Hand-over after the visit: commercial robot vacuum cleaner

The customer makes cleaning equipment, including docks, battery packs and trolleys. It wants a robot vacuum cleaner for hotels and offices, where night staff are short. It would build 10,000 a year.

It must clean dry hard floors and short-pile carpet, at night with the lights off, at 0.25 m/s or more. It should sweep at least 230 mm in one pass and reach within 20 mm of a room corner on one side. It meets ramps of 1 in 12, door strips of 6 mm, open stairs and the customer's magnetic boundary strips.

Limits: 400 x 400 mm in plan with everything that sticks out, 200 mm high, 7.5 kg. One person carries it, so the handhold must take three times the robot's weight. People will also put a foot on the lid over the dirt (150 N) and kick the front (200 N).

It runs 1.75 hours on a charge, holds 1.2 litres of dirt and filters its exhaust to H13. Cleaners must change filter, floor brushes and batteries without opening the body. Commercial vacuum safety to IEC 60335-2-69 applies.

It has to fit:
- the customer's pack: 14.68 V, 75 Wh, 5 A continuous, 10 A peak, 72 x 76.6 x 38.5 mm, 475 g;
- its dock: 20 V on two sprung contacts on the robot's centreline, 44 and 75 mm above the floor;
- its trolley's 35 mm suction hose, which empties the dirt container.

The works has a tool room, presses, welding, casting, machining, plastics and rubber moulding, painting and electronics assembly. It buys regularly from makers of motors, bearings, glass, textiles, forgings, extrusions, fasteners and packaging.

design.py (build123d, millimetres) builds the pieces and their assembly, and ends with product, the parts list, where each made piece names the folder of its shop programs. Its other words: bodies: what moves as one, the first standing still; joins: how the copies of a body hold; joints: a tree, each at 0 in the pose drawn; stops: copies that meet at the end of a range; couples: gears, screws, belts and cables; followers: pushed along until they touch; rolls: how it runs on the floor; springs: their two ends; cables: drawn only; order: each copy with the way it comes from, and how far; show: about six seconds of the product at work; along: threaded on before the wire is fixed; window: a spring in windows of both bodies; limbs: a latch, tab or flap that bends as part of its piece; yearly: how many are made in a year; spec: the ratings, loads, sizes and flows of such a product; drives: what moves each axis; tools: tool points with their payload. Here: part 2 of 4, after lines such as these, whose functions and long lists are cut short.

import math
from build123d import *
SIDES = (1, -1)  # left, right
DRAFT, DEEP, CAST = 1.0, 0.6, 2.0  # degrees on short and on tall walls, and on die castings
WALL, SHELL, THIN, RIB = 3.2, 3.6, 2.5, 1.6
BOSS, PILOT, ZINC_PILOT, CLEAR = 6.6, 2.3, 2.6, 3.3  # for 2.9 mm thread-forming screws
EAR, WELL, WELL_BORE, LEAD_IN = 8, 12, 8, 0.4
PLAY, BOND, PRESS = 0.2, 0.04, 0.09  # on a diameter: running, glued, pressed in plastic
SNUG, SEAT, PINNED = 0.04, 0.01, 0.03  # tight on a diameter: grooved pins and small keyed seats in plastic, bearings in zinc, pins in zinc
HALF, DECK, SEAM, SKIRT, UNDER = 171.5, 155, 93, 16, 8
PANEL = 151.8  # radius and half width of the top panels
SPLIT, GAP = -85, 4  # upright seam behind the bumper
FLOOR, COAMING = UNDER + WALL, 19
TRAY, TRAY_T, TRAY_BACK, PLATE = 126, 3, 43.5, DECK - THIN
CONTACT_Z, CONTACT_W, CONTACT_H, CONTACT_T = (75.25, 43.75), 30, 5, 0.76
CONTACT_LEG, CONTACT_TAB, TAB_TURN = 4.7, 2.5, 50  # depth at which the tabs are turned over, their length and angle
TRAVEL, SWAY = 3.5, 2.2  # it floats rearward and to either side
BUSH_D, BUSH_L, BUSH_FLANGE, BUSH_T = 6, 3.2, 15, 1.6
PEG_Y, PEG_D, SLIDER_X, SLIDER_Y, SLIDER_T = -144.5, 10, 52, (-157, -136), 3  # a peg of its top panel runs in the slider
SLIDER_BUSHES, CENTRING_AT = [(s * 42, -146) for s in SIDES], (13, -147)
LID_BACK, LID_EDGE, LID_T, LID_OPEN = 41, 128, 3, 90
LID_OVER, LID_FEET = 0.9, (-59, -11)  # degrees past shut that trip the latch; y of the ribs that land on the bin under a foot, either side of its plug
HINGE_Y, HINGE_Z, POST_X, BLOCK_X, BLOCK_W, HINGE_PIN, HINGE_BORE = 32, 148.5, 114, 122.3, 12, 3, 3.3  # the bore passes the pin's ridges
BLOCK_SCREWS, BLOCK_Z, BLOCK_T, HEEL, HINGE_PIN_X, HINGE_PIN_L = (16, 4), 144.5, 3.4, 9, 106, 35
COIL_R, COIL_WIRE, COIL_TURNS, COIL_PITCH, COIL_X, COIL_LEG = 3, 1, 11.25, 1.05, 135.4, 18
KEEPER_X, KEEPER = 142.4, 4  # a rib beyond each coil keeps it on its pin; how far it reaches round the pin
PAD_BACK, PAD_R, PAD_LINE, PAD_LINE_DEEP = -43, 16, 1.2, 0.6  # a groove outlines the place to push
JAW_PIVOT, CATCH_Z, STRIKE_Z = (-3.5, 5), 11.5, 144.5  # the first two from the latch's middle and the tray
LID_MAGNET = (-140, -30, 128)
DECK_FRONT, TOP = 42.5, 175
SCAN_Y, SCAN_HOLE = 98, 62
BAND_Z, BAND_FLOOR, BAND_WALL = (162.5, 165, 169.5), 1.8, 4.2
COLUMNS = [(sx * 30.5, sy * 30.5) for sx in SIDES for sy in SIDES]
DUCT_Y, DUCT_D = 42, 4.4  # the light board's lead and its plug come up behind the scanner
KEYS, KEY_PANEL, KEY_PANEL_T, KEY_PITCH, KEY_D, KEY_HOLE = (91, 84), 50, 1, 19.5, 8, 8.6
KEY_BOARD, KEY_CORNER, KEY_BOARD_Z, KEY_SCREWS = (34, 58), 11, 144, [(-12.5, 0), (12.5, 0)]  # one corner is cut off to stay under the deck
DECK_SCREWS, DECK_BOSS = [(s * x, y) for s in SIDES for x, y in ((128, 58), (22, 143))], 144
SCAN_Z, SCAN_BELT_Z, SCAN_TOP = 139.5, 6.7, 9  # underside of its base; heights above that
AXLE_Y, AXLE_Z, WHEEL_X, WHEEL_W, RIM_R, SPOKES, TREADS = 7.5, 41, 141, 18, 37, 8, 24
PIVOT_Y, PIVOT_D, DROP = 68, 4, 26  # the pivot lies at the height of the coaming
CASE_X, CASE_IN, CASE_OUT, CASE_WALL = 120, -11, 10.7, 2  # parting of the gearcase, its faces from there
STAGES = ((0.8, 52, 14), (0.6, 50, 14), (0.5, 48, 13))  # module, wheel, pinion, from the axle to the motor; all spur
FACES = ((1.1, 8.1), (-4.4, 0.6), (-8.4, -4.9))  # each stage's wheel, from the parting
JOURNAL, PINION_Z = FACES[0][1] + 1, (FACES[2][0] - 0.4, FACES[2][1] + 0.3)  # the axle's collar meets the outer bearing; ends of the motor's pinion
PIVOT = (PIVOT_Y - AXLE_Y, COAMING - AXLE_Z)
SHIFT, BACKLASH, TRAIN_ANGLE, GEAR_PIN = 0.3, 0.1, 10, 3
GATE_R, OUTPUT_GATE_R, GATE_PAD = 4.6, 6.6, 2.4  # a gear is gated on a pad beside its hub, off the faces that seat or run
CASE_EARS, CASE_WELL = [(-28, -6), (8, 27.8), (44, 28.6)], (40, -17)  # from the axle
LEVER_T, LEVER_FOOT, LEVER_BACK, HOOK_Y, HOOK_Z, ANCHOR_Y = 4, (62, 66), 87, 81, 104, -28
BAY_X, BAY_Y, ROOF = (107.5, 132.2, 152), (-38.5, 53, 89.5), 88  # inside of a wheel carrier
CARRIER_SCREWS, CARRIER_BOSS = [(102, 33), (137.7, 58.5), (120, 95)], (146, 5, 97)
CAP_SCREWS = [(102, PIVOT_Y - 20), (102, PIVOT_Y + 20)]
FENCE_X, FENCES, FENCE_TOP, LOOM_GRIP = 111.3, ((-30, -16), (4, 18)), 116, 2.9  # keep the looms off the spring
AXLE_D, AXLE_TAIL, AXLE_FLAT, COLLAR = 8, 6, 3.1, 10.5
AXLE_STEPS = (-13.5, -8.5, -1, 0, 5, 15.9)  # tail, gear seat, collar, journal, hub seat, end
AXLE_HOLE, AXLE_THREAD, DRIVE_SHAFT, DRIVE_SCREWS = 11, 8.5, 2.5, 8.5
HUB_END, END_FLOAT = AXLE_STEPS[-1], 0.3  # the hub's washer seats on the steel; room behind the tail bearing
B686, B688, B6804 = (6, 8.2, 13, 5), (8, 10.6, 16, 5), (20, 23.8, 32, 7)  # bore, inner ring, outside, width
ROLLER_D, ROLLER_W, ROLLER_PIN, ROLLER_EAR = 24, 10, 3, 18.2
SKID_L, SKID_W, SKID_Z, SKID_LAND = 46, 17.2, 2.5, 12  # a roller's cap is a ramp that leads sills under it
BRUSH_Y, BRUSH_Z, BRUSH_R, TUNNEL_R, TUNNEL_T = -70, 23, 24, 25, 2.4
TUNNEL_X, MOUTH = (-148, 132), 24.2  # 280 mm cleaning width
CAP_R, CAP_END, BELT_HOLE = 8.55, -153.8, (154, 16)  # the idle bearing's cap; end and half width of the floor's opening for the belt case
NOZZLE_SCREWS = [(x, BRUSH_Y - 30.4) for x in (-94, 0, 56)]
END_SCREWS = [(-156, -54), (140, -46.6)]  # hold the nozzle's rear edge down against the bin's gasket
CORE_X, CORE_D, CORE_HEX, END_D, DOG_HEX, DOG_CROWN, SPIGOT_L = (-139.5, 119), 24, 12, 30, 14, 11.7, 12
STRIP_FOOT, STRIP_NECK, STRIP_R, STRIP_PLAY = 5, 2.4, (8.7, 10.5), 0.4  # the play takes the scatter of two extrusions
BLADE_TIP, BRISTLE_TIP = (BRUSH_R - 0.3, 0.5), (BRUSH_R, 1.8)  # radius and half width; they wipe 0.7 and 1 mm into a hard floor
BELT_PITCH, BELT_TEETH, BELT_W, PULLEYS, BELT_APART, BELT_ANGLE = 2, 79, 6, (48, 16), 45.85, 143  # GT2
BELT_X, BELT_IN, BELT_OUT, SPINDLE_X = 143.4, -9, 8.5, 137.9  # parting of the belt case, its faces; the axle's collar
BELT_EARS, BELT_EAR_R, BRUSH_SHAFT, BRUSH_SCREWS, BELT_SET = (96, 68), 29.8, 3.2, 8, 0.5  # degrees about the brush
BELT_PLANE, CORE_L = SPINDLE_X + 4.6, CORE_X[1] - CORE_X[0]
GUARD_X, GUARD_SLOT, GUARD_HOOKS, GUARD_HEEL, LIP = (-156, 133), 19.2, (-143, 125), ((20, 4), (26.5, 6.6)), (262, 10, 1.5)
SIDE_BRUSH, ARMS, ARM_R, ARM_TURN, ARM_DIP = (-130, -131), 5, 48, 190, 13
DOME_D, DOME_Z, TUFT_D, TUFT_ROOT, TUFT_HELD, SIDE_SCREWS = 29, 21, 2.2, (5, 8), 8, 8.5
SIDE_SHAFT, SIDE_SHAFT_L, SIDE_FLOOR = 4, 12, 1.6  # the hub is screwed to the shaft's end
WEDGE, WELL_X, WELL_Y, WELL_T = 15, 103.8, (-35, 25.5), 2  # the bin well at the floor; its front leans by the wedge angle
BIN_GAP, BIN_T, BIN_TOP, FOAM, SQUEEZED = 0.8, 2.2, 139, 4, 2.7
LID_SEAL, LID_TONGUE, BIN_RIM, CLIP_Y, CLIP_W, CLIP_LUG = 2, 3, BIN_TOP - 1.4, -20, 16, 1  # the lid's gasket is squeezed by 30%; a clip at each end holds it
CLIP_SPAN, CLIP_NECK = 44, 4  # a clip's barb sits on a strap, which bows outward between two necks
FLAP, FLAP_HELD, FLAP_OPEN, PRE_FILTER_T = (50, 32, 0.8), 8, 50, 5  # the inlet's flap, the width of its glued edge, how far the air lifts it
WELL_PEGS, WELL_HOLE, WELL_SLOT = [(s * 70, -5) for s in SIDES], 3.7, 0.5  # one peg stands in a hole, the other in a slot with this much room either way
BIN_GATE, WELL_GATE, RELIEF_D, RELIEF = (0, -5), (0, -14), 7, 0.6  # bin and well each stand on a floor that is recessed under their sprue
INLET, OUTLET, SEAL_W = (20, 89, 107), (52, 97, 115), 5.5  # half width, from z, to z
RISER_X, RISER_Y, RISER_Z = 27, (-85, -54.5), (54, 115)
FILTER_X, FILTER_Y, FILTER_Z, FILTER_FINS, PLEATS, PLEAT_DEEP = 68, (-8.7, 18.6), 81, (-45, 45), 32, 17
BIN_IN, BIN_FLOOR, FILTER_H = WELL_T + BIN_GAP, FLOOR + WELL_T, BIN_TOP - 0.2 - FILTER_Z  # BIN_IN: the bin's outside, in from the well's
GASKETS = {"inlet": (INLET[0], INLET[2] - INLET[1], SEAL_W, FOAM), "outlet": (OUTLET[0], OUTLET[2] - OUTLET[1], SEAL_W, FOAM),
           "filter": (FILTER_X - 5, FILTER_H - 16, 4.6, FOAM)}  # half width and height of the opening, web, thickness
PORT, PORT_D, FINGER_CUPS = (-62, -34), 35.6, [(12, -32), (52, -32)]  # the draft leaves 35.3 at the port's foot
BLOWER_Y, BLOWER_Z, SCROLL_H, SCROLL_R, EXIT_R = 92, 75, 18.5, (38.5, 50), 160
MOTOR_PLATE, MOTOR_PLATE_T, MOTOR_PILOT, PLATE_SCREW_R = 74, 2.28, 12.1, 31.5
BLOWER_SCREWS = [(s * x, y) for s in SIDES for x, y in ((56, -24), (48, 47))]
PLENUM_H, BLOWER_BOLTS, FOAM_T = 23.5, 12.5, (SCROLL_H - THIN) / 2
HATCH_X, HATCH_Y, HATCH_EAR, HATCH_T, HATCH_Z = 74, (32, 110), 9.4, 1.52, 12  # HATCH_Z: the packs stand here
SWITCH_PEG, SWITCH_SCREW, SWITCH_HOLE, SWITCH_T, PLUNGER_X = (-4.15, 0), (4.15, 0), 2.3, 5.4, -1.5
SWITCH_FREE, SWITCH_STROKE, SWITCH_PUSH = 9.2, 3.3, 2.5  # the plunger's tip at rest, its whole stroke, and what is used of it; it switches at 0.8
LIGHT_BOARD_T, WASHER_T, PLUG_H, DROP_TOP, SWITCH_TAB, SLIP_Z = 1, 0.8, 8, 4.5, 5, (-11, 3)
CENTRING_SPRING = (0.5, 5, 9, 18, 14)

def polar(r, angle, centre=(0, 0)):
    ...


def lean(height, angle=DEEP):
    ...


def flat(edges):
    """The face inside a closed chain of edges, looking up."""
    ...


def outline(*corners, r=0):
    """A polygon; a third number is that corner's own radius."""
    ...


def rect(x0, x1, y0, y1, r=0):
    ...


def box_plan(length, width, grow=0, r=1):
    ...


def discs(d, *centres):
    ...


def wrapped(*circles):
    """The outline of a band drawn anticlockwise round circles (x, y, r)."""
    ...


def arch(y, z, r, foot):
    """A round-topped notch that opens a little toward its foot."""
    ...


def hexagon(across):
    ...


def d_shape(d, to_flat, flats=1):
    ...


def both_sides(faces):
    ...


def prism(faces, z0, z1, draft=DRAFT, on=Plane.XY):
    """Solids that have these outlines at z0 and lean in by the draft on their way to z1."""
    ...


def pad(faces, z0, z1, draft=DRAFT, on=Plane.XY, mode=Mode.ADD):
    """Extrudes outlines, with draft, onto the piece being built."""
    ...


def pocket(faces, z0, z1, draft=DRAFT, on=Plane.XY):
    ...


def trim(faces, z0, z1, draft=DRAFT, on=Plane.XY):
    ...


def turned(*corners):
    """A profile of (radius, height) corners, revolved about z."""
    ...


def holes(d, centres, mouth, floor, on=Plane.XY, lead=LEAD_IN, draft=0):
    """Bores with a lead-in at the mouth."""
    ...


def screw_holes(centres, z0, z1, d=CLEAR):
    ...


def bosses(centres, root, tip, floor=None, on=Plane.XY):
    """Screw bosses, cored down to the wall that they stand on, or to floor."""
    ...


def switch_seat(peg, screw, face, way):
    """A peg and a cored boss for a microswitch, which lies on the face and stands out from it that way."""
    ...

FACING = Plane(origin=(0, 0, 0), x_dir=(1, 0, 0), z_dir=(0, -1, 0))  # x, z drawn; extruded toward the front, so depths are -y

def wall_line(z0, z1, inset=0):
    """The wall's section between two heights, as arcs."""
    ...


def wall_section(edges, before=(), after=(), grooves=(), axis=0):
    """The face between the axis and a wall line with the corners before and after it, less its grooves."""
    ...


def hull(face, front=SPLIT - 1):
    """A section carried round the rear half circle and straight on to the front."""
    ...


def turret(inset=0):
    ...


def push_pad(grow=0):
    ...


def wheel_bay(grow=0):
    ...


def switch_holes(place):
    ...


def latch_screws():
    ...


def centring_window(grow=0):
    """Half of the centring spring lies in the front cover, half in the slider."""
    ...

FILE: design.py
def make_bumper_slider():
    """Slides across on the front cover and centres the bumper, whose peg runs fore and aft in its fork"""
    fork = PEG_D / 2 + 0.15
    with BuildPart() as slider:
        pad(rect(-SLIDER_X, SLIDER_X, *SLIDER_Y, 4), 0, SLIDER_T, 0)
        pad(arch(0, PEG_Y, fork + 2.2, SLIDER_Y[1]), SLIDER_T, 7)
        pad(centring_window(2), SLIDER_T, 4.7, 0)
        pocket(arch(0, PEG_Y, fork, SLIDER_Y[1] + 1), 0, 7, -DEEP)
        pocket(centring_window(), 0, CENTRING_SPRING[1] / 2 + 0.2, 0)
        pocket([wrapped(*((x + s * (SWAY + 0.1), y, (BUSH_D + PLAY) / 2) for s in SIDES)) for x, y in SLIDER_BUSHES], 0, SLIDER_T, 0)
    return slider.part


def make_guide_bush():
    """Its sleeve stands on z = 0 and takes the screw's force, so that the flange leaves the bumper free"""
    r, top = BUSH_D / 2, BUSH_L + BUSH_T
    with BuildPart() as bush:
        add(turned((0, 0), (r - 0.3, 0), (r, 0.3), (r, BUSH_L), (BUSH_FLANGE / 2, BUSH_L), (BUSH_FLANGE / 2, top), (0, top)))
        screw_holes([(0, 0)], 0, top)
    return bush.part


# ---- Bin cover

def cover_side(front=1.5, rear=9):
    """The bin cover seen from the side, with the radii of its lower corners."""
    swing = lean(DECK - LID_EDGE, DRAFT)
    return prism(outline((SPLIT, LID_EDGE, front), (LID_BACK + swing, LID_EDGE, rear), (LID_BACK, DECK + 1), (SPLIT + swing, DECK + 1)), -HALF - 1, HALF + 1, 0, Plane.YZ)


def make_bin_cover():
    under = DECK - LID_T
    with BuildPart() as lid:
        add(hull(wall_section(wall_line(LID_EDGE - 1, DECK))))
        add(hull(wall_section(wall_line(LID_EDGE - 2, under, 3)), SPLIT - 2), mode=Mode.SUBTRACT)
        add(cover_side(), mode=Mode.INTERSECT)
        pocket(push_pad(PAD_LINE / 2) - push_pad(-PAD_LINE / 2), DECK, DECK - PAD_LINE_DEEP, 5)
        ribs = [rect(-108, 108, y, y + RIB) for y in (-82.5, *LID_FEET, -37, 16)] + both_sides([rect(x, x + RIB, -82, 17) for x in (20, 64, 106.4)])
        pad(ribs, under, under - 4.5)
        for y in LID_FEET:  # keep the bin down, and land on it under a foot
            pad(rect(-74, 74, y - 0.1, y + 0.1 + RIB), under, BIN_TOP + BIN_T + 0.1 + lean(HINGE_Y - y, LID_OVER), DEEP)
        pad(both_sides(rect(KEEPER_X, KEEPER_X + RIB, HINGE_Y - KEEPER, HINGE_Y + KEEPER)), under, HINGE_Z - KEEPER)  # keep the springs on their pins
        bosses(latch_screws(), under, STRIKE_Z, under + 0.6)
        bosses([(s * BLOCK_X, y) for s in SIDES for y in BLOCK_SCREWS], under, BLOCK_Z + 0.02, under + 0.6)
        pad(discs(9, LID_MAGNET), LID_MAGNET[2], under, -DEEP)
        pocket(discs(5, LID_MAGNET), LID_MAGNET[2], under, DEEP)
        holes(6 + BOND, [LID_MAGNET], LID_MAGNET[2], LID_MAGNET[2] + 3, lead=0.3)
    return lid.part


def block_holes():
    return prism(discs(CLEAR, *((y - HINGE_Y, 0) for y in BLOCK_SCREWS)), HINGE_Z - BLOCK_Z - 1, HINGE_Z - BLOCK_Z + BLOCK_T + 1, 0, FACING)


def make_hinge_block():
    """Drawn about the hinge pin, x rearward, y up; its heel stops the open cover"""
    top, front = BLOCK_Z - HINGE_Z, min(BLOCK_SCREWS) - HINGE_Y - 5
    with BuildPart() as block:
        with BuildSketch(mode=Mode.PRIVATE) as profile:
            Circle(3.3)
            add(outline((front, top - BLOCK_T), (-6.6, top - BLOCK_T, 2), (1, -2.4), (1, 0), (HEEL, 0), (HEEL, 3.3), (0, 3.3), (-2, 1), (-8, top, 2), (front, top)))
        for s in SIDES:
            pad(profile, 0, s * BLOCK_W / 2, DEEP)
        holes(HINGE_PIN, [(0, 0)], BLOCK_W / 2, 0, lead=0.3)  # 3 H11, for ISO 8742
        holes(HINGE_PIN, [(0, 0)], -BLOCK_W / 2, 0, lead=0.3)
        add(block_holes(), mode=Mode.SUBTRACT)
    return block.part


def make_cover_spring():
    """Torsion spring, its coils drawn as a ring"""
    half = COIL_TURNS * COIL_PITCH / 2
    with BuildPart() as spring:
        Cylinder(COIL_R + COIL_WIRE / 2, 2 * half + COIL_WIRE)
        Cylinder(COIL_R - COIL_WIRE / 2, 2 * half + COIL_WIRE, mode=Mode.SUBTRACT)
        pad(discs(COIL_WIRE - 0.02, (COIL_R, half)), -COIL_LEG, 0, 0, Plane.YZ)
        pad(discs(COIL_WIRE - 0.02, (COIL_R, -half)), 0, COIL_LEG, 0, FACING)
    return spring.part


# ---- Deck, turret and keys

def key_places():
    return [(0, k * KEY_PITCH) for k in (-1, 0, 1)]


def make_deck():
    columns, duct = [(x, SCAN_Y + y) for x, y in COLUMNS], (0, SCAN_Y + DUCT_Y)
    with BuildPart() as deck:
        with BuildSketch(Plane.XY.offset(PLATE)):
            Circle(PANEL)
            add(rect(-HALF, HALF, DECK_FRONT, HALF), mode=Mode.INTERSECT)
            with Locations((0, SCAN_Y)):
                Circle(SCAN_HOLE / 2, mode=Mode.SUBTRACT)
        extrude(amount=THIN)
        fillet(deck.faces().sort_by(Axis.Z)[-1].edges(), 0.6)
        pad(discs(BOSS, *columns, duct), BAND_Z[0], DECK - 1, -DRAFT)
        pad(discs(BOSS, *columns), SCAN_Z + THIN, PLATE, -DEEP)
        pocket(discs(CLEAR, *columns), PLATE, SCAN_Z + THIN, -DEEP)
        pocket(discs(CLEAR, *columns) + discs(DUCT_D, duct), PLATE, BAND_Z[0], -DEEP)
        pocket(discs(KEY_PANEL + 0.4, KEYS), DECK - KEY_PANEL_T, DECK, 0)
        with Locations(KEYS):
            pocket(discs(KEY_HOLE, *key_places()), PLATE, DECK, 0)
            bosses(KEY_SCREWS, PLATE, KEY_BOARD_Z)
        bosses(DECK_SCREWS, PLATE, DECK_BOSS)
    return deck.part


def make_light_band():
    low, widest, top = BAND_Z
    with BuildPart() as band:
        pad(turret(), widest, low, 45)
        pad(turret(), widest, top, 22)
        pocket(turret(BAND_WALL), low + BAND_FLOOR, top + 1, -DRAFT)
        pocket(discs(SCAN_HOLE) + discs(CLEAR, *COLUMNS) + discs(DUCT_D + 0.2, (0, DUCT_Y)), low, widest, 0)
    return band.part


def make_turret_cap():
    rim = BAND_Z[2]
    with BuildPart() as cap:
        pad(turret(3), rim, rim + 0.9, 0)
        pad(turret(3), rim + 0.9, TOP, 44)
        fillet(cap.faces().sort_by(Axis.Z)[-1].edges(), 7)
        pad(turret(BAND_WALL + 0.1), rim, rim - 1.5, 3)  # spigot in the light band
        pocket(turret(BAND_WALL + 1.6), rim - 1.5, rim, 0)
        pocket(turret(BAND_WALL + 1.6), rim, TOP - 2.4, 48)
        bosses(COLUMNS, TOP - 2.2, BAND_Z[0] + BAND_FLOOR + LIGHT_BOARD_T, TOP - 2.4)
    return cap.part


def make_button_panel():
    with BuildPart() as panel:
        with BuildSketch():
            Circle(KEY_PANEL / 2)
            with Locations(*key_places()):
                Circle(KEY_HOLE / 2, mode=Mode.SUBTRACT)
        extrude(amount=KEY_PANEL_T)
    return panel.part


def make_keypad():
    """Silicone mat, its top face on z = 0, clamped between deck and key board."""
    foot, long = KEY_BOARD_Z - PLATE, KEY_PITCH + 8
    with BuildPart() as mat:
        pad(rect(-8, 8, -long, long, 4), 0, foot)
        pocket(rect(-6.4, 6.4, -long + 1.6, long - 1.6, 2.4), -1, foot, -DRAFT)
        pad(discs(KEY_D, *key_places()), 0, THIN + 0.4, 2)
        fillet(mat.edges().group_by(Axis.Z)[-1], 0.6)
        pad(discs(3.5, *key_places()), -1, foot + 5.35, 3)  # nubs over the switches
    return mat.part


def contact_bends():
    """Radius of a charge contact's middle line in its bends, and that line's half width and depth at the legs."""
    return 2.5 * CONTACT_T, (CONTACT_W - CONTACT_T) / 2, CONTACT_LEG - CONTACT_T / 2


def contact_strip(turn):
    """Its face on z = 0, the legs point to -z and end in tabs that are turned outward by that angle."""
    r, x, deep = contact_bends()
    tab = CONTACT_TAB + r * math.radians(TAB_TURN - turn)
    with BuildPart() as piece:
        with BuildSketch(Plane.XZ):
            with BuildLine() as middle:
                face = Line((0, -CONTACT_T / 2), (x - r, -CONTACT_T / 2))
                bend = JernArc(face @ 1, face % 1, r, -90)
                leg = Line(bend @ 1, (x, -CONTACT_T / 2 - deep))
                end = JernArc(leg @ 1, leg % 1, r, turn) if turn else leg
                Line(end @ 1, end @ 1 + end % 1 * tab)
                mirror(about=Plane.YZ)
            trace(middle.line, CONTACT_T)
        extrude(amount=CONTACT_H / 2, both=True)
    return piece.part


def make_charge_contact():
    """Pushed through the rear wall, then set"""
    return contact_strip(TAB_TURN)

# ---- Gears, axles and wheel modules, but for the wheels). Their x points rearward, y up, z outward.

def gear(module, teeth, shift):
    """Involute teeth of 20 degrees, the first on +x."""
    pitch, pressure = module * teeth / 2, math.radians(20)
    base, root, tip = pitch * math.cos(pressure), pitch - module * (1.25 - shift), pitch + module * (1 + shift)
    involute = lambda a: math.tan(a) - a
    thick = module * (math.pi / 2 + 2 * shift * math.tan(pressure)) - BACKLASH / 2
    half = lambda r: math.degrees(thick / (2 * pitch) + involute(pressure) - involute(math.acos(min(base / r, 1))))
    low = max(base, root)
    flank = (low, (low + tip) / 2, tip)
    edges = []
    for k in range(teeth):
        a, step = 360 * k / teeth, 360 / teeth
        for s in SIDES:
            edges.append(Edge.make_three_point_arc(*(polar(r, a + s * half(r)) for r in flank)))
            if low > root:
                edges.append(Edge.make_line(polar(root, a + s * half(low)), polar(low, a + s * half(low))))
        edges.append(Edge.make_line(polar(tip, a - half(tip)), polar(tip, a + half(tip))))
        edges.append(Edge.make_line(polar(root, a + half(low)), polar(root, a + step - half(low))))
    return flat(edges)


def gear_train():
    """Centre and turn of the axle, the two idlers and the motor."""
    reach, turn, train = 0, 0, [((0, 0), 0)]
    for module, wheel, pinion in STAGES:
        reach += module * (wheel + pinion) / 2
        turn = TRAIN_ANGLE + 180 - (180 - wheel * (TRAIN_ANGLE - turn)) / pinion
        train.append((polar(reach, TRAIN_ANGLE), turn % 360))
    return train


def gear_wheel(stage, hub, *recessed):
    """A stage's wheel: toothed rim, hub, and a ribbed web between recesses (from z, to z)."""
    (module, teeth, _), (z0, z1) = STAGES[stage], FACES[stage]
    rim = module * (teeth / 2 - 1.25 - SHIFT) - 1.7
    pad(gear(module, teeth, -SHIFT), z0, z1, 0)
    with BuildSketch(mode=Mode.PRIVATE) as recesses:
        Circle(rim)
        Circle(hub / 2, mode=Mode.SUBTRACT)
        with PolarLocations(rim / 2, 8):
            Rectangle(rim + 1, 1, mode=Mode.SUBTRACT)
    for floor, face in recessed:
        pocket(recesses, floor, face, 0)


def make_output_gear():
    z0, z1 = FACES[0]
    with BuildPart() as wheel:
        gear_wheel(0, 12.4, (z0 + 2.4, z0), (z1 - 2.4, z1))
        pad(discs(GATE_PAD, (-OUTPUT_GATE_R, 0)), z1 - 2.4, z1, 0)
        pocket(d_shape(AXLE_D - 0.1 - PRESS, AXLE_FLAT, 2), *FACES[0], 0)
    return wheel.part


def idler(stage, hub, web):
    """A stage's wheel with the next stage's pinion."""
    module, _, teeth = STAGES[stage - 1]
    top = FACES[stage - 1][1] + 0.3
    with BuildPart() as cluster:
        gear_wheel(stage, hub, (FACES[stage][1] - web, FACES[stage][0]))
        pad(discs(GATE_PAD, (GATE_R, 0)), FACES[stage][1], FACES[stage][0], 0)
        pad(gear(module, teeth, SHIFT), FACES[stage][1], top, 0)
        holes(GEAR_PIN + 0.12, [(0, 0)], FACES[stage][0], top, lead=0.3)
    return cluster.part


def make_second_gear():
    return idler(1, 7.4, 2)


def make_first_gear():
    return idler(2, 6.4, 1.8)


def make_motor_pinion():
    module, _, teeth = STAGES[2]
    with BuildPart() as pinion:
        pad(gear(module, teeth, SHIFT), 0, PINION_Z[1] - PINION_Z[0], 0)
        holes(DRIVE_SHAFT + 2 * SEAT, [(0, 0)], PINION_Z[1] - PINION_Z[0], 0, lead=0.2)
    return pinion.part


def axle_profile():
    tail, seat, collar, journal, hub, end = AXLE_STEPS
    r, small, fit = AXLE_D / 2 + 0.002, AXLE_TAIL / 2 + 0.002, AXLE_D / 2 - 0.05
    return [(small - 0.3, tail), (small, tail + 0.3), (small, seat), (fit - 0.2, seat), (fit, seat + 0.2), (fit, collar), (COLLAR / 2, collar),
            (COLLAR / 2, journal), (r, journal), (r, hub - 0.2), (fit, hub), (fit, end - 0.4), (fit - 0.4, end)]


def make_axle():
    """Serves both wheels and the main brush: journals for a 686 and a 688 bearing, and two flats each for the gear and the hub."""
    tail, seat, collar, _, hub, end = AXLE_STEPS
    with BuildPart() as axle:
        add(turned((0, tail), *axle_profile(), (0, end)))
        pocket(both_sides(rect(AXLE_FLAT, AXLE_D, -AXLE_D, AXLE_D)), seat, collar, 0)
        pocket(both_sides(rect(AXLE_FLAT, AXLE_D, -AXLE_D, AXLE_D)), hub, end, 0)
        add(turned((0, end - AXLE_HOLE - 0.75), (1.25, end - AXLE_HOLE), (1.25, end - AXLE_THREAD), (1.5, end - AXLE_THREAD), (1.5, end), (0, end)), mode=Mode.SUBTRACT)  # M3
    return axle.part


def gearcase_plan(inset=0):
    return wrapped((0, 0, 24.6 - inset), (*PIVOT, 7 - inset), (*gear_train()[3][0], 15.5 - inset))


def lever_stop():
    """Where the lever's front edge stands, upright, with the wheel fully dropped."""
    y, z = LEVER_FOOT[0] - PIVOT_Y, LEVER_FOOT[1] - COAMING
    return PIVOT_Y + y * math.cos(math.radians(DROP)) - z * math.sin(math.radians(DROP))


def case_half(plan, face, ears):
    """An open half of a gear or belt case, from its parting to its face; the inner one has a tongue, the outer one its groove."""
    way = math.copysign(1, face)
    rounded = lambda tub, r: tub.fillet(r, tub.faces().sort_by(Axis((0, 0, 0), (0, 0, way)))[-1].edges())
    add(rounded(prism(plan(), 0, face, CAST)[0], 1.2))
    pad(ears, 0, way * THIN, CAST)
    add(rounded(prism(plan(CASE_WALL), 0, face - way * CASE_WALL, CAST)[0], 0.6), mode=Mode.SUBTRACT)
    if face < 0:
        pad(plan(1.1) - plan(CASE_WALL), 0, 1.4, 0)
    else:
        pocket(plan(1), 0, 1.6, 0)


def machined(bores):
    for d, centres, mouth, floor in bores:
        holes(d, centres, mouth, floor)


def case_ears():
    return [wrapped((*p, EAR / 2), (p[0] * 0.9, p[1] * 0.7, 5)) for p in CASE_EARS]


def gearcase_inner_bores():
    """Machined from the parting: diameter, centres, mouth, floor."""
    _, (second, _), (first, _), _ = gear_train()
    return [(B686[2] + 2 * SEAT, [(0, 0)], FACES[1][1], FACES[1][1] - B686[3] - END_FLOAT), (GEAR_PIN - PINNED, [second], FACES[1][0] - 0.15, CASE_IN),
            (GEAR_PIN - PINNED, [first], FACES[2][0] - 0.15, CASE_IN), (PIVOT_D - PINNED, [PIVOT], 0, BAY_X[0] - CASE_X + 0.35)]


def gearcase_outer_bores():
    _, (second, _), (first, _), _ = gear_train()
    floor = CASE_OUT - CASE_WALL
    return [(B688[2] - SEAT, [(0, 0)], floor, JOURNAL + B688[3]), (GEAR_PIN + 2 * SEAT, [second], FACES[0][1] + 0.45, CASE_OUT),
            (GEAR_PIN + 2 * SEAT, [first], FACES[1][1] + 0.45, CASE_OUT), (PIVOT_D + 2 * SEAT, [PIVOT], 0, BAY_X[1] - CASE_X - 0.35), (ZINC_PILOT, [*CASE_EARS, CASE_WELL], 0, floor - 0.9)]


def make_gearcase_left_inner():
    motor, bores = gear_train()[3][0], gearcase_inner_bores()
    floor, (y, z) = CASE_IN + CASE_WALL, LEVER_FOOT
    lever = [(y - lean(8, DROP), z - 8), (LEVER_BACK - 6, z - 14), (LEVER_BACK, z - 4, 4), (LEVER_BACK, HOOK_Z + 4, 2), (HOOK_Y, HOOK_Z + 4, 2), (HOOK_Y, HOOK_Z - 5), (y + lean(32, DROP), z + 32)]
    with BuildPart() as case:
        pad(Pos(-AXLE_Y, -AXLE_Z) * outline(*lever), 0, -LEVER_T, CAST)
        case_half(gearcase_plan, CASE_IN, case_ears())
        for boss, (_, centres, mouth, _) in zip((18, 7, 6, 8), bores):
            pad(discs(boss, *centres), floor, mouth, CAST)
        pad(discs(8, PIVOT), CASE_IN, bores[3][3], CAST)
        pad(discs(11, CASE_WELL), floor, 0, CAST)
        machined(bores)
        pocket(discs(11), bores[0][3], floor, CAST)
        pocket(discs(7.2, CASE_WELL), CASE_IN, -THIN, CAST)
        screw_holes([*CASE_EARS, CASE_WELL], -THIN, 0)
        holes(8.1, [motor], CASE_IN, floor)
        screw_holes([polar(DRIVE_SCREWS, TRAIN_ANGLE + a, motor) for a in (90, 270)], floor, CASE_IN, 2.8)
        pocket(discs(2.4, ((HOOK_Y + LEVER_BACK) / 2 - AXLE_Y, HOOK_Z - AXLE_Z)), 0, -LEVER_T, -CAST)  # the spring's hook
    return case.part


def make_gearcase_left_outer():
    bores = gearcase_outer_bores()
    (_, _, floor, lip), (_, _, _, pivot_end) = bores[0], bores[3]
    with BuildPart() as case:
        pad([wrapped((*p, BOSS / 2), (p[0] * 0.9, p[1] * 0.7, BOSS / 2)) for p in CASE_EARS], 0, floor + 0.7, CAST)
        case_half(gearcase_plan, CASE_OUT, case_ears())
        pad(discs(20.4), floor, lip + 1.5, CAST)
        for boss, (_, centres, mouth, _) in zip((6, 7, 8), bores[1:]):
            pad(discs(boss, *centres), floor, mouth, CAST)
        pad(discs(8, PIVOT), CASE_OUT, pivot_end, CAST)
        pad(discs(BOSS, CASE_WELL), floor, 0, CAST)
        machined(bores)
        pocket(discs(13), lip, lip + 2, CAST)
    return case.part


def make_gearcase_right_inner():
    return mirror(make_gearcase_left_inner(), Plane.XY)


def make_gearcase_right_outer():
    return mirror(make_gearcase_left_outer(), Plane.XY)


def hub_bore():
    """Tight on both flats, so that a reversing torque finds no play."""
    return d_shape(AXLE_D - 0.1 - SNUG, AXLE_FLAT - SNUG / 2, 2)


def make_wheel():
    half, seat = WHEEL_W / 2, CASE_X + JOURNAL - WHEEL_X
    with BuildPart() as wheel:
        add(turned((RIM_R - 2.2, 0), (RIM_R - 2.05, -half), (RIM_R - 0.15, -half), (RIM_R, 0), (RIM_R - 0.15, half), (RIM_R - 2.05, half)))
        with PolarLocations(0, SPOKES):
            pad(rect(5.5, RIM_R - 1, -1.3, 1.3), 0, half - 1.5)
            pad(rect(12, RIM_R - 1, -1.3, 1.3), 0, -3)
        add(turned((0, seat + AXLE_STEPS[4]), (5.15, seat + AXLE_STEPS[4]), (5.25, -2), (11, -2), (11.1, 1 - half), (12.9, 1 - half), (13.05, 0), (6.6, 0), (6.5, seat + HUB_END), (0, seat + HUB_END)))  # hub and hair guard
        pocket(discs(11), seat + HUB_END, half, -DRAFT)
        pocket(hub_bore(), -half, half, 0)
    return wheel.part


def make_tyre():
    half, base = WHEEL_W / 2, AXLE_Z - 1.8
    with BuildPart() as tyre:
        for s in SIDES:
            with BuildSketch(mode=Mode.PRIVATE) as tread:
                Circle(AXLE_Z)
                with PolarLocations(base + 2, TREADS, 180 / TREADS * (s > 0)):
                    Rectangle(4, 3.6, mode=Mode.SUBTRACT)
            pad(tread, 0, s * half, DEEP)
        add(turned((RIM_R, 0), (RIM_R - 0.15, -half), (base, -half), (AXLE_Z + 1, 2.8 - half), (AXLE_Z + 1, half - 2.8), (base, half), (RIM_R - 0.15, half)), mode=Mode.INTERSECT)
    return tyre.part


def motor_notch():
    y, z = gear_train()[3][0]
    return prism(outline((lever_stop() - 5, COAMING - 1), (AXLE_Y + y + 16.5, COAMING - 1), (AXLE_Y + y + 15.6, AXLE_Z + z + 16, 10), (lever_stop() - 4.1, AXLE_Z + z + 16, 10)), BAY_X[0] - 4, BAY_X[0] + 2, 0, Plane.YZ)


def pivot_notch():
    return prism(discs(PIVOT_D + PLAY, (PIVOT_Y, COAMING)), BAY_X[1] - 1, BAY_X[1] + 9, 0, Plane.YZ)


def lift_switch(side):
    return Pos(side * (CASE_X - LEVER_T / 2) - PLUNGER_X, lever_stop() - SWITCH_FREE + SWITCH_PUSH, ROOF)


def carrier(side):
    """Hood over a wheel, with the stops, the spring's anchor and the looms' channel"""
    x = CASE_X - LEVER_T / 2
    with BuildPart() as hood:
        pad(wheel_bay(THIN), COAMING, ROOF, DEEP)
        pad([wrapped((*p, EAR / 2), (*q, 5)) for p, q in zip(CARRIER_SCREWS, ((108, 31), (133, 54), (119, 89)))], COAMING, COAMING + THIN, 0)
        pad(arch(PIVOT_Y, COAMING + 0.5, 4.6, COAMING), BAY_X[1], BAY_X[1] + 4, 0, Plane.YZ)
        pocket(wheel_bay(), COAMING, ROOF - THIN, DEEP)
        add(motor_notch() + pivot_notch(), mode=Mode.SUBTRACT)
        screw_holes(CARRIER_SCREWS, COAMING + THIN, COAMING)
        pocket(rect(x - 2.8, x + 2.8, lever_stop(), LEVER_BACK), ROOF - THIN, ROOF, 0)  # its ends stop the arm
        pad(rect(x - 1.5, x + 1.5, ANCHOR_Y - 11, ANCHOR_Y + lean(HOOK_Z - ROOF - 4)), ROOF, HOOK_Z + 4, DEEP)
        pocket(arch(ANCHOR_Y - 3.6, HOOK_Z, 0.8, HOOK_Z + 5), x - 2, x + 2, 0, Plane.YZ)
        bosses([CARRIER_BOSS], ROOF, CARRIER_BOSS[2])
        pad([rect(FENCE_X, FENCE_X + 2, *span) for span in FENCES], ROOF, FENCE_TOP, DEEP)
        pad(rect(FENCE_X - LOOM_GRIP - 1.8, FENCE_X - LOOM_GRIP, *FENCES[1]), ROOF, ROOF + 7, DEEP)  # grips the wheel's loom ahead of its slack
        switch_seat(*((side * u, v) for u, v in switch_holes(lift_switch(side))), ROOF, 1)
    return hood.part


def make_wheel_carrier_left():
    return carrier(1)


def make_wheel_carrier_right():
    return mirror(carrier(-1), Plane.YZ)

def pivot_groove():
    return prism(discs(PIVOT_D + PLAY), -5, 6, 0, Plane.YZ)


def make_pivot_cap():
    """Holds the pivot pin's inner end under the motor"""
    reach, long = BAY_X[0] - CAP_SCREWS[0][0], CAP_SCREWS[1][1] - PIVOT_Y
    with BuildPart() as cap:
        pad(rect(-4.5, 2.8, -long - 4, long + 4, 2.5), 0, THIN, 0)
        pad(rect(0, reach, -9, 9, 1), 0, THIN, 0)
        add(prism(arch(0, 0.5, 4.4, 0), -5, 6, 0, Plane.YZ)[0] & prism(rect(-4.4, reach - 0.05, -8, 8), 0, 6)[0])
        pad([rect(x, x + 2, 4 - long, long - 4) for x in (-4.2, 0.6)], THIN, 10)
        add(pivot_groove(), mode=Mode.SUBTRACT)
        screw_holes([(0, -long), (0, long)], THIN, 0)
    return cap.part


def make_roller():
    r, half = ROLLER_D / 2, ROLLER_W / 2
    side = [(3.4, 1), (r - 2.4, 1), (r - 2.2, half - 0.4), (r - 0.5, half - 0.4, 1.2)]
    with BuildPart() as roller:
        add(turned((0, half + 0.5), (3.2, half + 0.5), *side, (r, 0), *((p[0], -p[1], *p[2:]) for p in side[::-1]), (3.2, -half - 0.5), (0, -half - 0.5)))
        holes(ROLLER_PIN - SNUG, [(0, 0)], half + 0.5, -half - 0.5, lead=0.3)
    return roller.part


def make_roller_cap():
    """Screwed on from below, it keeps a roller's pin in its seats and ramps up to the underside at both ends"""
    x, y, ears = SKID_W / 2, SKID_L / 2, [(0, s * ROLLER_EAR) for s in SIDES]
    side = outline((-y - 1, UNDER), (-y - 1, UNDER - 0.9), (-SKID_LAND / 2, SKID_Z, 8), (SKID_LAND / 2, SKID_Z, 8), (y + 1, UNDER - 0.9), (y + 1, UNDER))
    with BuildPart() as cap:
        pad(outline((-4, -y), (4, -y), (x, -14), (x, 14), (4, y), (-4, y), (-x, 14), (-x, -14), r=3), UNDER, 0)
        trim(side, -x - 1, x + 1, 0, Plane.YZ)
        pocket(box_plan(ROLLER_W + 1.4, ROLLER_D + 1.2), UNDER, 0, -DRAFT)
        pad(discs(HATCH_EAR - 0.3, *ears), UNDER, HATCH_Z)
        pad(both_sides(rect(ROLLER_W / 2 + 1.1, x - 0.3, -ROLLER_PIN / 2, ROLLER_PIN / 2)), UNDER, (ROLLER_D - ROLLER_PIN - PLAY) / 2, 0)
        pocket(discs(6.2, *ears), HATCH_Z - THIN, 0, -DRAFT)
        screw_holes(ears, HATCH_Z - THIN, HATCH_Z)
    return cap.part


# ---- Brush deck

BRUSH_MOTOR = polar(BELT_APART, BELT_ANGLE)
BELT_SCREWS = [*(polar(BELT_EAR_R, a) for a in BELT_EARS), polar(17.4, 120, BRUSH_MOTOR)]


def riser_plan(inset=0):
    return rect(-RISER_X + inset, RISER_X - inset, RISER_Y[0] + inset, RISER_Y[1] - inset, 4.5 - inset)


def bearing_notches():
    """In the nozzle's ends, for the bearing cap and the belt case's boss."""
    return [notch for r, x in zip((CAP_R + 0.15, 10.2), TUNNEL_X) for notch in prism(arch(BRUSH_Y, BRUSH_Z, r, COAMING - 1), x - 4, x + 4, 0, Plane.YZ)]


def nozzle_pilots():
    return prism(discs(PILOT, *((BRUSH_Y + y, BRUSH_Z + z) for y, z in BELT_SCREWS[:2])), BELT_X + BELT_IN - 9.5, BELT_X + BELT_IN + 1, 0, Plane.YZ)


def make_nozzle():
    (x0, x1), end = TUNNEL_X, BELT_X + BELT_IN
    with BuildPart() as nozzle:
        pad(arch(BRUSH_Y, BRUSH_Z, TUNNEL_R + TUNNEL_T, COAMING), x0 - 5, end, 0, Plane.YZ)
        trim(rect(x0 - TUNNEL_T, HALF, -HALF, 0), COAMING, SEAM, DEEP)
        for y, z in BELT_SCREWS[:2]:
            lug = prism(arch(BRUSH_Y + y, BRUSH_Z + z, 2.8, BRUSH_Z + 15), end - 10, end, 0, Plane.YZ)[0]
            add(lug & prism(rect(end - 8.6, HALF, -HALF, 0), BRUSH_Z + 15, SEAM)[0])
        pad([wrapped((x, y, EAR / 2), (x, y + 6, 6)) for x, y in NOZZLE_SCREWS], COAMING, COAMING + THIN, 0)
        pad([wrapped((x, y, EAR / 2), (root, y - 0.5, EAR / 2 - 0.1)) for (x, y), root in zip(END_SCREWS, TUNNEL_X)], COAMING, COAMING + THIN, 0)
        pad(riser_plan(), RISER_Z[0], BRUSH_Z + 15, -DEEP)
        pad(riser_plan(2.1), RISER_Z[0], RISER_Z[0] + 2)  # spigot for the riser
        add(prism(arch(BRUSH_Y, BRUSH_Z, TUNNEL_R, COAMING - 1), x0 - 1, x1 + 1, 0, Plane.YZ)[0] & prism(rect(x0, x1, -HALF, 0), COAMING - 1, SEAM, DEEP)[0], mode=Mode.SUBTRACT)
        pocket(riser_plan(3.2), RISER_Z[0] + 2, BRUSH_Z + 10, -DEEP)
        add(bearing_notches() + nozzle_pilots(), mode=Mode.SUBTRACT)
        screw_holes(NOZZLE_SCREWS + END_SCREWS, COAMING + THIN, COAMING)
    return nozzle.part


def guard_windows():
    """Under the barbs of the guard's hooks, whose 45 degree backs let go at a pull."""
    side = ((MOUTH - 0.6, 0), (MOUTH + 1.3, 0), (MOUTH + 1, COAMING + 1.05), (MOUTH - 0.3, COAMING - 0.25))
    return [prism(outline(*((BRUSH_Y + s * y, z) for y, z in side)), x - 4, x + 4, 0, Plane.YZ)[0] & prism(rect(x - 3.2, x + 3.2, -110, -30), COAMING + 2, 0, -DRAFT)[0]
            for x in GUARD_HOOKS for s in SIDES]


def make_brush_guard():
    (x0, x1), slot, hook = GUARD_X, GUARD_SLOT, MOUTH - 0.2
    with BuildPart() as guard:
        sole = outline((-31.5, UNDER), (-31.3, 6.6), (-slot - 1, 4.8), *GUARD_HEEL, (29.3, 6.6), (29.5, UNDER))
        add(prism(Pos(BRUSH_Y, 0) * sole, x0 - 1, x1 + 1, 0, Plane.YZ)[0] & prism(rect(x0, x1, -110, -30), UNDER, 0)[0])
        pocket(rect(TUNNEL_X[0] + 2, TUNNEL_X[1] - 3, BRUSH_Y - slot, BRUSH_Y + slot, 2), UNDER, 0, -DRAFT)
        for s in SIDES:
            pad(rect(GUARD_HOOKS[0] + 6, GUARD_HOOKS[1] - 6, BRUSH_Y + s * (hook - 0.1), BRUSH_Y + s * (hook - 1.9)), UNDER, UNDER + 4.5)
            barb = outline(*((BRUSH_Y + s * y, z) for y, z in ((hook + 0.75, UNDER), (hook + 0.75, COAMING + 1.1), (hook - 0.4, COAMING + 3.6), (hook - 1.4, COAMING + 3.6), (hook - 1.8, UNDER))))
            for x in GUARD_HOOKS:
                add(prism(barb, x - 4, x + 4, 0, Plane.YZ)[0] & prism(rect(x - 3, x + 3, -110, -30), UNDER, 30, DEEP)[0])
        add(guard_windows(), mode=Mode.SUBTRACT)
    return guard.part


def make_guard_lip():
    with BuildPart() as lip:
        with BuildSketch():
            RectangleRounded(LIP[0], LIP[1], 1)
        extrude(amount=LIP[2])
    return lip.part


def belt_case_plan(inset=0):
    return wrapped((0, 0, 19 - inset), (*BRUSH_MOTOR, 14 - inset))


def belt_ears():
    return [wrapped((*p, EAR / 2 - 0.3), (*q, 5)) for p, q in zip(BELT_SCREWS, ((-5, 15), (5, 12), polar(9, 120, BRUSH_MOTOR)))]


def belt_case_bores():
    journal = SPINDLE_X - BELT_X
    return [(B688[2] - SEAT, [(0, 0)], journal, journal - B688[3]), (CLEAR, BELT_SCREWS[:2], 0, BELT_IN), (ZINC_PILOT, BELT_SCREWS[2:], 0, BELT_IN + 1.4)]


def belt_cover_bores():
    seat = SPINDLE_X - BELT_X - AXLE_STEPS[1]
    return [(B686[2] + 2 * SEAT, [(0, 0)], seat, seat + B686[3] + END_FLOAT)]


def make_belt_case():
    floor, bores = BELT_IN + CASE_WALL, belt_case_bores()
    _, _, mouth, lip = bores[0]
    with BuildPart() as case:
        case_half(belt_case_plan, BELT_IN, belt_ears())
        pad(discs(BOSS - 0.2, *BELT_SCREWS), -THIN, BELT_IN, CAST)
        pad(discs(20), floor, lip - 1.5, CAST)
        pad(discs(20), floor, mouth, CAST)
        machined(bores)
        pocket(discs(13), lip, lip - 2, CAST)
        for d, centre in ((10.1, BRUSH_MOTOR), *((2.8, polar(BRUSH_SCREWS, BELT_ANGLE + a, BRUSH_MOTOR)) for a in (90, 270))):  # slots, to set the belt
            pocket(wrapped(*((*polar(s * BELT_SET, BELT_ANGLE, centre), d / 2) for s in SIDES)), floor, BELT_IN, -CAST)
    return case.part


def make_belt_cover():
    bores = belt_cover_bores()
    _, _, mouth, lip = bores[0]
    with BuildPart() as cover:
        case_half(belt_case_plan, BELT_OUT, belt_ears())
        pad(discs(17), BELT_OUT - 1, mouth, CAST)
        pad(discs(17), BELT_OUT - 1, lip + 1.9, CAST)
        pad(discs(5, BRUSH_MOTOR), BELT_OUT - 1, BELT_PLANE - BELT_X + BELT_W / 2 + 1.8, CAST)  # keeps the motor's pulley on
        machined(bores)
        pocket(discs(11), lip, lip + 0.5, CAST)
        screw_holes(BELT_SCREWS, THIN, 0)
    return cover.part


def pitch_radius(teeth):
    return teeth * BELT_PITCH / (2 * math.pi)


def pulley_teeth(teeth):
    """GT2 grooves, the first on +x."""
    with BuildSketch(mode=Mode.PRIVATE) as rim:
        Circle(pitch_radius(teeth) - 0.26)
        with PolarLocations(pitch_radius(teeth) - 0.34, teeth):
            Circle(0.7, mode=Mode.SUBTRACT)
    return rim


def make_brush_pulley():
    """Its flange faces the collar; z = 0 is the belt's middle."""
    z0, z1, r = SPINDLE_X + 1 - BELT_PLANE, BELT_W / 2 + 0.4, pitch_radius(PULLEYS[0])
    with BuildPart() as pulley:
        pad(pulley_teeth(PULLEYS[0]), z0, z1, 0)
        pad(discs(2 * r + 1.6), z0 - 0.6, z0 + 0.4, 0)
        pocket(discs(2 * r - 5.6), z0 - 0.6, z0, 0)
        for z, face in ((-1.1, z0), (1.1, z1)):
            pocket(discs(2 * r - 5.6)[0] - discs(12)[0], z, face, 0)
        pocket(d_shape(AXLE_D - 0.1 - PRESS, AXLE_FLAT, 2), z0, z1, 0)
    return pulley.part


def make_motor_pulley():
    """Its flange is on the other edge of the belt."""
    z0, z1 = -BELT_W / 2 - 0.6, BELT_W / 2 + 0.2
    with BuildPart() as pulley:
        pad(pulley_teeth(PULLEYS[1]), z0, z1, 0)
        pad(discs(13), z1, z1 + 1, 0)
        pocket(d_shape(BRUSH_SHAFT - SNUG, 1.2), z0, z1 + 1, 0)
    return pulley.part


def make_brush_dog():
    """Crowned hexagon on the axle; the roller tilts off it."""
    z0, z1 = AXLE_STEPS[4], HUB_END
    with BuildPart() as dog:
        for end in (z0 + 2.5, z1):
            pad(hexagon(DOG_HEX), DOG_CROWN, end, 7)
        pad(discs(10.4), z0 + 2.5, z0, 0)
        pocket(hub_bore(), z0, z1, 0)
    return dog.part


def core_section():
    with BuildSketch(mode=Mode.PRIVATE) as profile:
        Circle(CORE_D / 2)
        add(hexagon(CORE_HEX), mode=Mode.SUBTRACT)
        with PolarLocations(0, 4):
            add(rect(STRIP_R[0] - STRIP_PLAY, STRIP_R[1], -(STRIP_FOOT + STRIP_PLAY) / 2, (STRIP_FOOT + STRIP_PLAY) / 2), mode=Mode.SUBTRACT)
            add(rect(STRIP_R[0], CORE_D, -(STRIP_NECK + STRIP_PLAY) / 2, (STRIP_NECK + STRIP_PLAY) / 2), mode=Mode.SUBTRACT)
    return profile.sketch


def make_brush_core():
    with BuildPart() as core:
        extrude(core_section(), CORE_L)
    return core.part


def strip_section(tip):
    """Corners of a strip with a T foot that slides into the core."""
    half = [(STRIP_R[0], STRIP_FOOT / 2), (STRIP_R[1], STRIP_FOOT / 2), (STRIP_R[1], STRIP_NECK / 2), (CORE_D / 2 + 0.5, STRIP_NECK / 2), tip]
    return [*((x, -y) for x, y in half), *half[::-1]]


def make_brush_blade():
    with BuildPart() as blade:
        pad(outline(*strip_section(BLADE_TIP)), 0.1, CORE_L - 0.1, 0)
    return blade.part


def end_cap():
    """Hair guard, and a spigot that is bonded into the core at -z; the glue takes up the extrusion's scatter."""
    pad(discs(END_D), 0, THIN, 0)
    pad(hexagon(CORE_HEX - 0.15), 0, -SPIGOT_L, DEEP)


def make_idle_end():
    seat = CORE_X[0] - TUNNEL_X[0] - 1.7
    with BuildPart() as end:
        end_cap()
        pad(discs(8), seat, THIN, -DRAFT)
        add(turned((0, seat), (3 + PRESS / 2, seat), (3 + PRESS / 2, seat + B686[3] - 0.4), (2.6, seat + B686[3]), (0, seat + B686[3])))
        pocket(discs(7.6), -SPIGOT_L, 0)
        holes(2.6, [(0, 0)], seat + B686[3], 0, lead=0.2, draft=DEEP)
    return end.part


def make_drive_end():
    with BuildPart() as end:
        end_cap()
        pad(hexagon(DOG_HEX + 4.6), THIN, 10.6)
        pocket(hexagon(DOG_HEX + 0.2), THIN - 0.4, 11, -DEEP)
        pocket(discs(10.6), THIN, 1.3, 0)  # room for the dog's screw
        pocket(discs(7.6), -SPIGOT_L, THIN, DEEP)
    return end.part


def make_bearing_cap():
    """Holds the roller's idle bearing; it stands on the guard in the nozzle's notch."""
    foot = UNDER - BRUSH_Z + 0.05
    with BuildPart() as cap:
        pad(arch(0, 0, 12, foot), 0, 1.5, 0)
        pad(arch(0, 0, CAP_R, foot + 0.2), 1.5, 7)
        holes(B686[2] - PRESS, [(0, 0)], 0, B686[3])
        pocket(discs(11), 0, B686[3] + 0.6, 0)
        pocket(outline((-6.8, foot + 2), (6.8, foot + 2), (6.8, -5.6), (3, -8.3), (-3, -8.3), (-6.8, -5.6)), 7, 1.8)
    return cap.part


def tuft_place(k):
    """Root of a side brush tuft; x runs out along it."""
    return Rot(0, 0, 360 / ARMS * k) * Pos(TUFT_ROOT[0], 0, TUFT_ROOT[1]) * Rot(0, ARM_DIP, 0)


def side_hub_blank():
    seat = DOME_Z - SIDE_SHAFT_L
    with BuildPart() as hub:
        pad(discs(24), TUFT_ROOT[1], TUFT_ROOT[1] + 2, 0)
        with PolarLocations(0, ARMS):
            pad(rect(2, 11.7, -2, 2), TUFT_ROOT[1], 4.6)
        pad(discs(8), TUFT_ROOT[1], 4.6)
        pad(discs(8), TUFT_ROOT[1] + 2, seat + 7)
        pocket(d_shape(SIDE_SHAFT + 0.1, 1.55), seat, seat + 8, 0)
        pocket(discs(4.6), seat - SIDE_FLOOR, 4, -DRAFT)
        screw_holes([(0, 0)], seat - SIDE_FLOOR, seat, 2.3)
    return hub.part


def make_side_brush_hub():
    with BuildPart() as hub:
        add(side_hub_blank())
        with Locations(*map(tuft_place, range(ARMS))):
            add(Plane.YZ.location * turned((0, -0.66), (TUFT_D / 2, 0), (TUFT_D / 2, TUFT_HELD + 1), (0, TUFT_HELD + 1)), mode=Mode.SUBTRACT)
    return hub.part


# ---- Bin and ducts

def wedge_y(inset, z):
    """Front face of the well, or of what lies inset in it, at a height."""
    return WELL_Y[0] - lean(z - FLOOR, WEDGE) + inset / math.cos(math.radians(WEDGE))


def wedge_back(inset, z):
    return WELL_Y[1] - inset + lean(z - FLOOR)


def wedge_plan(inset, z):
    x = WELL_X - inset + lean(z - FLOOR)
    return rect(-x, x, wedge_y(inset, z), wedge_back(inset, z), 11 - inset)


def wedge(inset, z0, z1):
    """The shape of well and bin: narrower toward the floor, so that the bin draws onto both gaskets."""
    side = outline((wedge_y(inset, z0), z0), (wedge_back(inset, z0), z0), (wedge_back(inset, z1), z1), (wedge_y(inset, z1), z1))
    x = WELL_X - inset + lean(z0 - FLOOR)
    block = (prism(side, -HALF, HALF, 0, Plane.YZ)[0] & prism(rect(-x, x, -HALF, HALF), z0, z1, -DEEP)[0]).solid()
    return block.fillet(11 - inset, [e for e in block.edges() if e.bounding_box().size.Z > 10])


def well_notches():
    return [n for (x, z, _), y0, y1 in ((INLET, 40, 70), (OUTLET, -10, -30))
            for n in prism(outline((-x - 8, z - 11), (x + 8, z - 11), (x + 9, TRAY), (-x - 9, TRAY)), y0, y1, 0, FACING)]


def make_bin_well():
    with BuildPart() as well:
        add(wedge(0, FLOOR, TRAY - TRAY_T - 0.05))
        add([wedge(WELL_T, BIN_FLOOR, TRAY), *well_notches()], mode=Mode.SUBTRACT)
        rail = outline(*((wedge_y(inset, z), z) for inset, z in ((1, BIN_FLOOR + 8), (BIN_IN - 0.1, BIN_FLOOR + 6), (BIN_IN - 0.1, TRAY - 8), (1, TRAY - 4))))
        for x in (-60, 60):  # the bin bears on these, which sets the squeeze of both gaskets
            pad(rail, x - 1, x + 1, 0, Plane.YZ)
        pocket(discs(RELIEF_D, BIN_GATE), BIN_FLOOR, BIN_FLOOR - RELIEF)
        holes(WELL_HOLE, WELL_PEGS[:1], FLOOR, BIN_FLOOR)
        pocket(Pos(*WELL_PEGS[1]) * wrapped(*((s * WELL_SLOT, 0, WELL_HOLE / 2) for s in SIDES)), FLOOR, BIN_FLOOR, 0)
    return well.part


def port(size, y0, y1):
    x, z0, z1 = size
    return prism(rect(-x, x, z0, z1, 3), -y0, -y1, 0, FACING)


def bin_side():
    return WELL_X - BIN_IN + lean(BIN_RIM - FLOOR)


def make_bin():
    """1.4 l are free for dirt beside the filter; 0.9 l of it lie below the inlet."""
    with BuildPart() as box:
        add(wedge(BIN_IN, BIN_FLOOR, BIN_RIM))
        fillet(box.faces().sort_by(Axis.Z)[0].edges(), 4)
        pad(both_sides(rect(bin_side() - 1, bin_side() + CLIP_LUG, CLIP_Y - CLIP_W / 2, CLIP_Y + CLIP_W / 2)), BIN_RIM, BIN_RIM - 1.6, 0)  # for the lid's clips
        with BuildPart(mode=Mode.SUBTRACT) as room:
            add(wedge(BIN_IN + BIN_T, BIN_FLOOR + BIN_T, BIN_TOP + 1))
            fillet(room.faces().sort_by(Axis.Z)[0].edges(), 4 - BIN_T)
        y, foot, ledge = FILTER_Y[0], BIN_FLOOR + 1, FILTER_Z
        heel, back = (wedge_back(BIN_IN + 1, foot), foot, 3), wedge_back(BIN_IN + 1, ledge)
        fin = outline((y - 6, foot), heel, (back, ledge), (y - 0.03, ledge), (y - 0.07, ledge + 3), (y - 2.6, ledge + 8), (y - 4.6, ledge + 8))
        cheek = outline((back - 14, foot), heel, (back, ledge + 8), (back - 10, ledge + 8))
        # the fins wedge the filter's foot onto its gasket, and the cheeks centre it
        for rib, x in [*((fin, x) for x in FILTER_FINS), *((cheek, s * (FILTER_X + 1)) for s in SIDES)]:
            add(prism(rib, x - 2, x + 2, 0, Plane.YZ)[0] & prism(rect(x - 1.3, x + 1.3, -HALF, HALF), foot, BIN_TOP, 0.55)[0])
        add(port(INLET, -45, -70) + port(OUTLET, 18, 28), mode=Mode.SUBTRACT)
    return box.part


def clip_windows():
    """Between the lid and the straps of its clips, over the barbs."""
    x = bin_side()
    return prism(both_sides(rect(x + 0.05, x + CLIP_LUG + 0.15, CLIP_Y - CLIP_SPAN / 2, CLIP_Y + CLIP_SPAN / 2)), BIN_RIM - 1.62, BIN_TOP + BIN_T + 1, -DEEP)


def make_bin_lid():
    """Comes off when its two clips are pulled outward, and frees the filter."""
    top, x, y, catch = BIN_TOP + BIN_T, bin_side() + CLIP_LUG + 0.1, FILTER_Y[0], BIN_RIM - 1.62
    fin = outline((y - 8, BIN_TOP), (y - 0.03, BIN_TOP), (y - 0.07, BIN_TOP - 4), (y - 2.6, BIN_TOP - 11), (y - 4.6, BIN_TOP - 11))
    back = (x + 0.3, catch - 3.6), (x + 1.3, catch - 3.6), (x + 1.5, BIN_TOP), (x + 1.5, top), (x, top), (x, catch)
    strap, clip, reach = outline(*back), outline(*back, (x - 0.7, catch), (x - 0.7, catch - 0.6)), CLIP_SPAN / 2 + CLIP_NECK
    with BuildPart() as lid:
        pad(wedge_plan(BIN_IN, BIN_TOP), BIN_TOP, top, 0)
        pad(both_sides(rect(x - 2, x + 1.5, CLIP_Y - reach, CLIP_Y + reach)), BIN_TOP, top, 0)
        for profile, half in ((strap, reach), (clip, CLIP_W / 2)):
            arms = prism(both_sides(rect(x - 2, x + 3, CLIP_Y - half, CLIP_Y + half)), BIN_TOP, TRAY)
            add([arm & side for arm, side in zip(arms, prism(both_sides(profile), -CLIP_Y - CLIP_SPAN, -CLIP_Y + CLIP_SPAN, 0, FACING))])
        add(clip_windows(), mode=Mode.SUBTRACT)
        tongue = wedge_plan(BIN_IN + BIN_T + 0.12, BIN_TOP - LID_TONGUE) - wedge_plan(BIN_IN + BIN_T + 1.7, BIN_TOP - LID_TONGUE)
        pad(tongue, BIN_TOP, BIN_TOP - LID_TONGUE, 0)  # locates it in the bin
        for at in FILTER_FINS:  # wedge the filter's head onto its gasket
            add(prism(fin, at - 2, at + 2, 0, Plane.YZ)[0] & prism(rect(at - 0.9, at + 0.9, -HALF, HALF), BIN_TOP, TRAY - 10)[0])
        pad(discs(PORT_D + 4, PORT), BIN_TOP, BIN_TOP - 6)
        pocket(discs(PORT_D, PORT), top, BIN_TOP - 6)  # takes a 35 mm vacuum hose
        pad(discs(30, *FINGER_CUPS), BIN_TOP, BIN_TOP - 16, 3)
        pocket(discs(26.2, *FINGER_CUPS), top, BIN_TOP - 14, 3)
    return lid.part


def lid_gasket_plans():
    return wedge_plan(BIN_IN - 0.1, BIN_TOP), wedge_plan(BIN_IN + BIN_T + 0.05, BIN_TOP - LID_TONGUE)


def make_lid_gasket():
    outside, inside = lid_gasket_plans()
    with BuildPart() as seal:
        pad(outside - inside, 0, LID_SEAL, 0)
    return seal.part


def make_inlet_flap():
    """Lies shut on the bin's leaning wall; the air lifts it, and it turns the jet down, away from the filter. Its glued edge lies at +y."""
    with BuildPart() as flap:
        with BuildSketch():
            RectangleRounded(*FLAP[:2], 2)
        extrude(amount=FLAP[2])
    return flap.part


def pre_filter_size():
    return 2 * FILTER_X - 3, FILTER_H - 3


def make_pre_filter():
    """Washable open-cell foam, pushed into the frame ahead of the pleats."""
    with BuildPart() as foam:
        with BuildSketch():
            RectangleRounded(*pre_filter_size(), 1)
        extrude(amount=PRE_FILTER_T)
    return foam.part


def make_bin_plug():
    r = PORT_D / 2
    with BuildPart() as plug:
        add(turned((0, -4.5), (r - 2.2, -4.5), (r - 2, 1.4), (r + 3, 1.4), (r + 3, 0), (r + 0.1, 0), (r, -5.4), (r - 0.8, -6.3), (0, -6.3)))
        pad(rect(-1, 1, -9, 9, 0.8), -4.5, 1.4, 2)  # to pull it by
    return plug.part


def make_filter_frame():
    """Lies on its rear face, y up; it stands on the bin's fins, under the lid."""
    deep = FILTER_Y[1] - FILTER_Y[0]
    with BuildPart() as frame:
        pad(rect(-FILTER_X, FILTER_X, 0, FILTER_H, 1), 0, deep, DEEP)
        pocket(rect(-FILTER_X + 2.2, FILTER_X - 2.2, 2.2, FILTER_H - 2.2), 1.8, deep, -DEEP)
        pocket(rect(-FILTER_X + 5, FILTER_X - 5, 5, FILTER_H - 11, 2), 0, 1.8, 0)
        pad(both_sides(rect(FILTER_X - 3.8, FILTER_X - 1.5, 1.5, FILTER_H - 1.5)), 1.8, 4.7)  # ledges for the medium
    return frame.part


def gasket(half_w, high, web, thick):
    with BuildPart() as seal:
        with BuildSketch():
            RectangleRounded(2 * (half_w + web), high + 2 * web, 3)
            RectangleRounded(2 * half_w, high, 3, mode=Mode.SUBTRACT)
        extrude(amount=thick)
    return seal.part


def make_inlet_gasket():
    return gasket(*GASKETS["inlet"])


def make_outlet_gasket():
    return gasket(*GASKETS["outlet"])


def make_filter_gasket():
    return gasket(*GASKETS["filter"])


def riser_body(inset):
    z0, z1 = RISER_Z
    slope = outline(*((wedge_y(BIN_IN - SQUEEZED - inset, z) + reach, z) for z, reach in ((z0, 0), (z1, 0), (z1, 40), (z0, 40))))
    return prism(riser_plan(inset), z0, z1 - inset, DEEP)[0] - prism(slope, -50, 50, 0, Plane.YZ)[0]


def make_riser_duct():
    with BuildPart() as riser:
        add(riser_body(0))
        add([riser_body(2), *port(INLET, -50, -70)], mode=Mode.SUBTRACT)
    return riser.part


# ---- Blower, about its axis, z = 0 at the motor's face

def scroll(grow=0):
    """The volute's spiral, anticlockwise from its tongue to the outlet."""
    at = lambda a: polar(SCROLL_R[0] + grow + (SCROLL_R[1] - SCROLL_R[0]) * (a - 60) / 300, a)
    arcs = [Edge.make_three_point_arc(at(a), at(a + 50), at(a + 100)) for a in (60, 160, 260)]
    return flat([*arcs, Edge.make_line(at(360), at(60))])


def exhaust(grow=0, past=0):
    x = SCROLL_R[1] + grow
    return (outline((x, 0), (x, 90), (-x, 90), (-x, 36 - grow), (-28 - grow, 14 - grow), (0, 0)) & discs(2 * (EXIT_R + past), (0, -BLOWER_Y))[0]).face()


def volute_plan():
    with BuildSketch(mode=Mode.PRIVATE) as plan:
        add([scroll(THIN), exhaust(THIN)])
        add([wrapped((-x, y, EAR / 2 + 1), (x, y, EAR / 2 + 1)) for x, y in BLOWER_SCREWS[:1]])
    return plan.sketch


def plate_screws():
    return [polar(PLATE_SCREW_R, 90 + 120 * k) for k in range(3)]


def blower_bolts():
    return [polar(BLOWER_BOLTS, 120 * k) for k in range(3)]


def make_motor_plate():
    """Carries the closed motor and gives its heat to the filtered air behind the impeller."""
    with BuildPart() as plate:
        with BuildSketch():
            Circle(MOTOR_PLATE / 2)
            Circle(MOTOR_PILOT / 2, mode=Mode.SUBTRACT)
            with Locations(*plate_screws(), *blower_bolts()):
                Circle(CLEAR / 2, mode=Mode.SUBTRACT)
        extrude(amount=MOTOR_PLATE_T)
    return plate.part
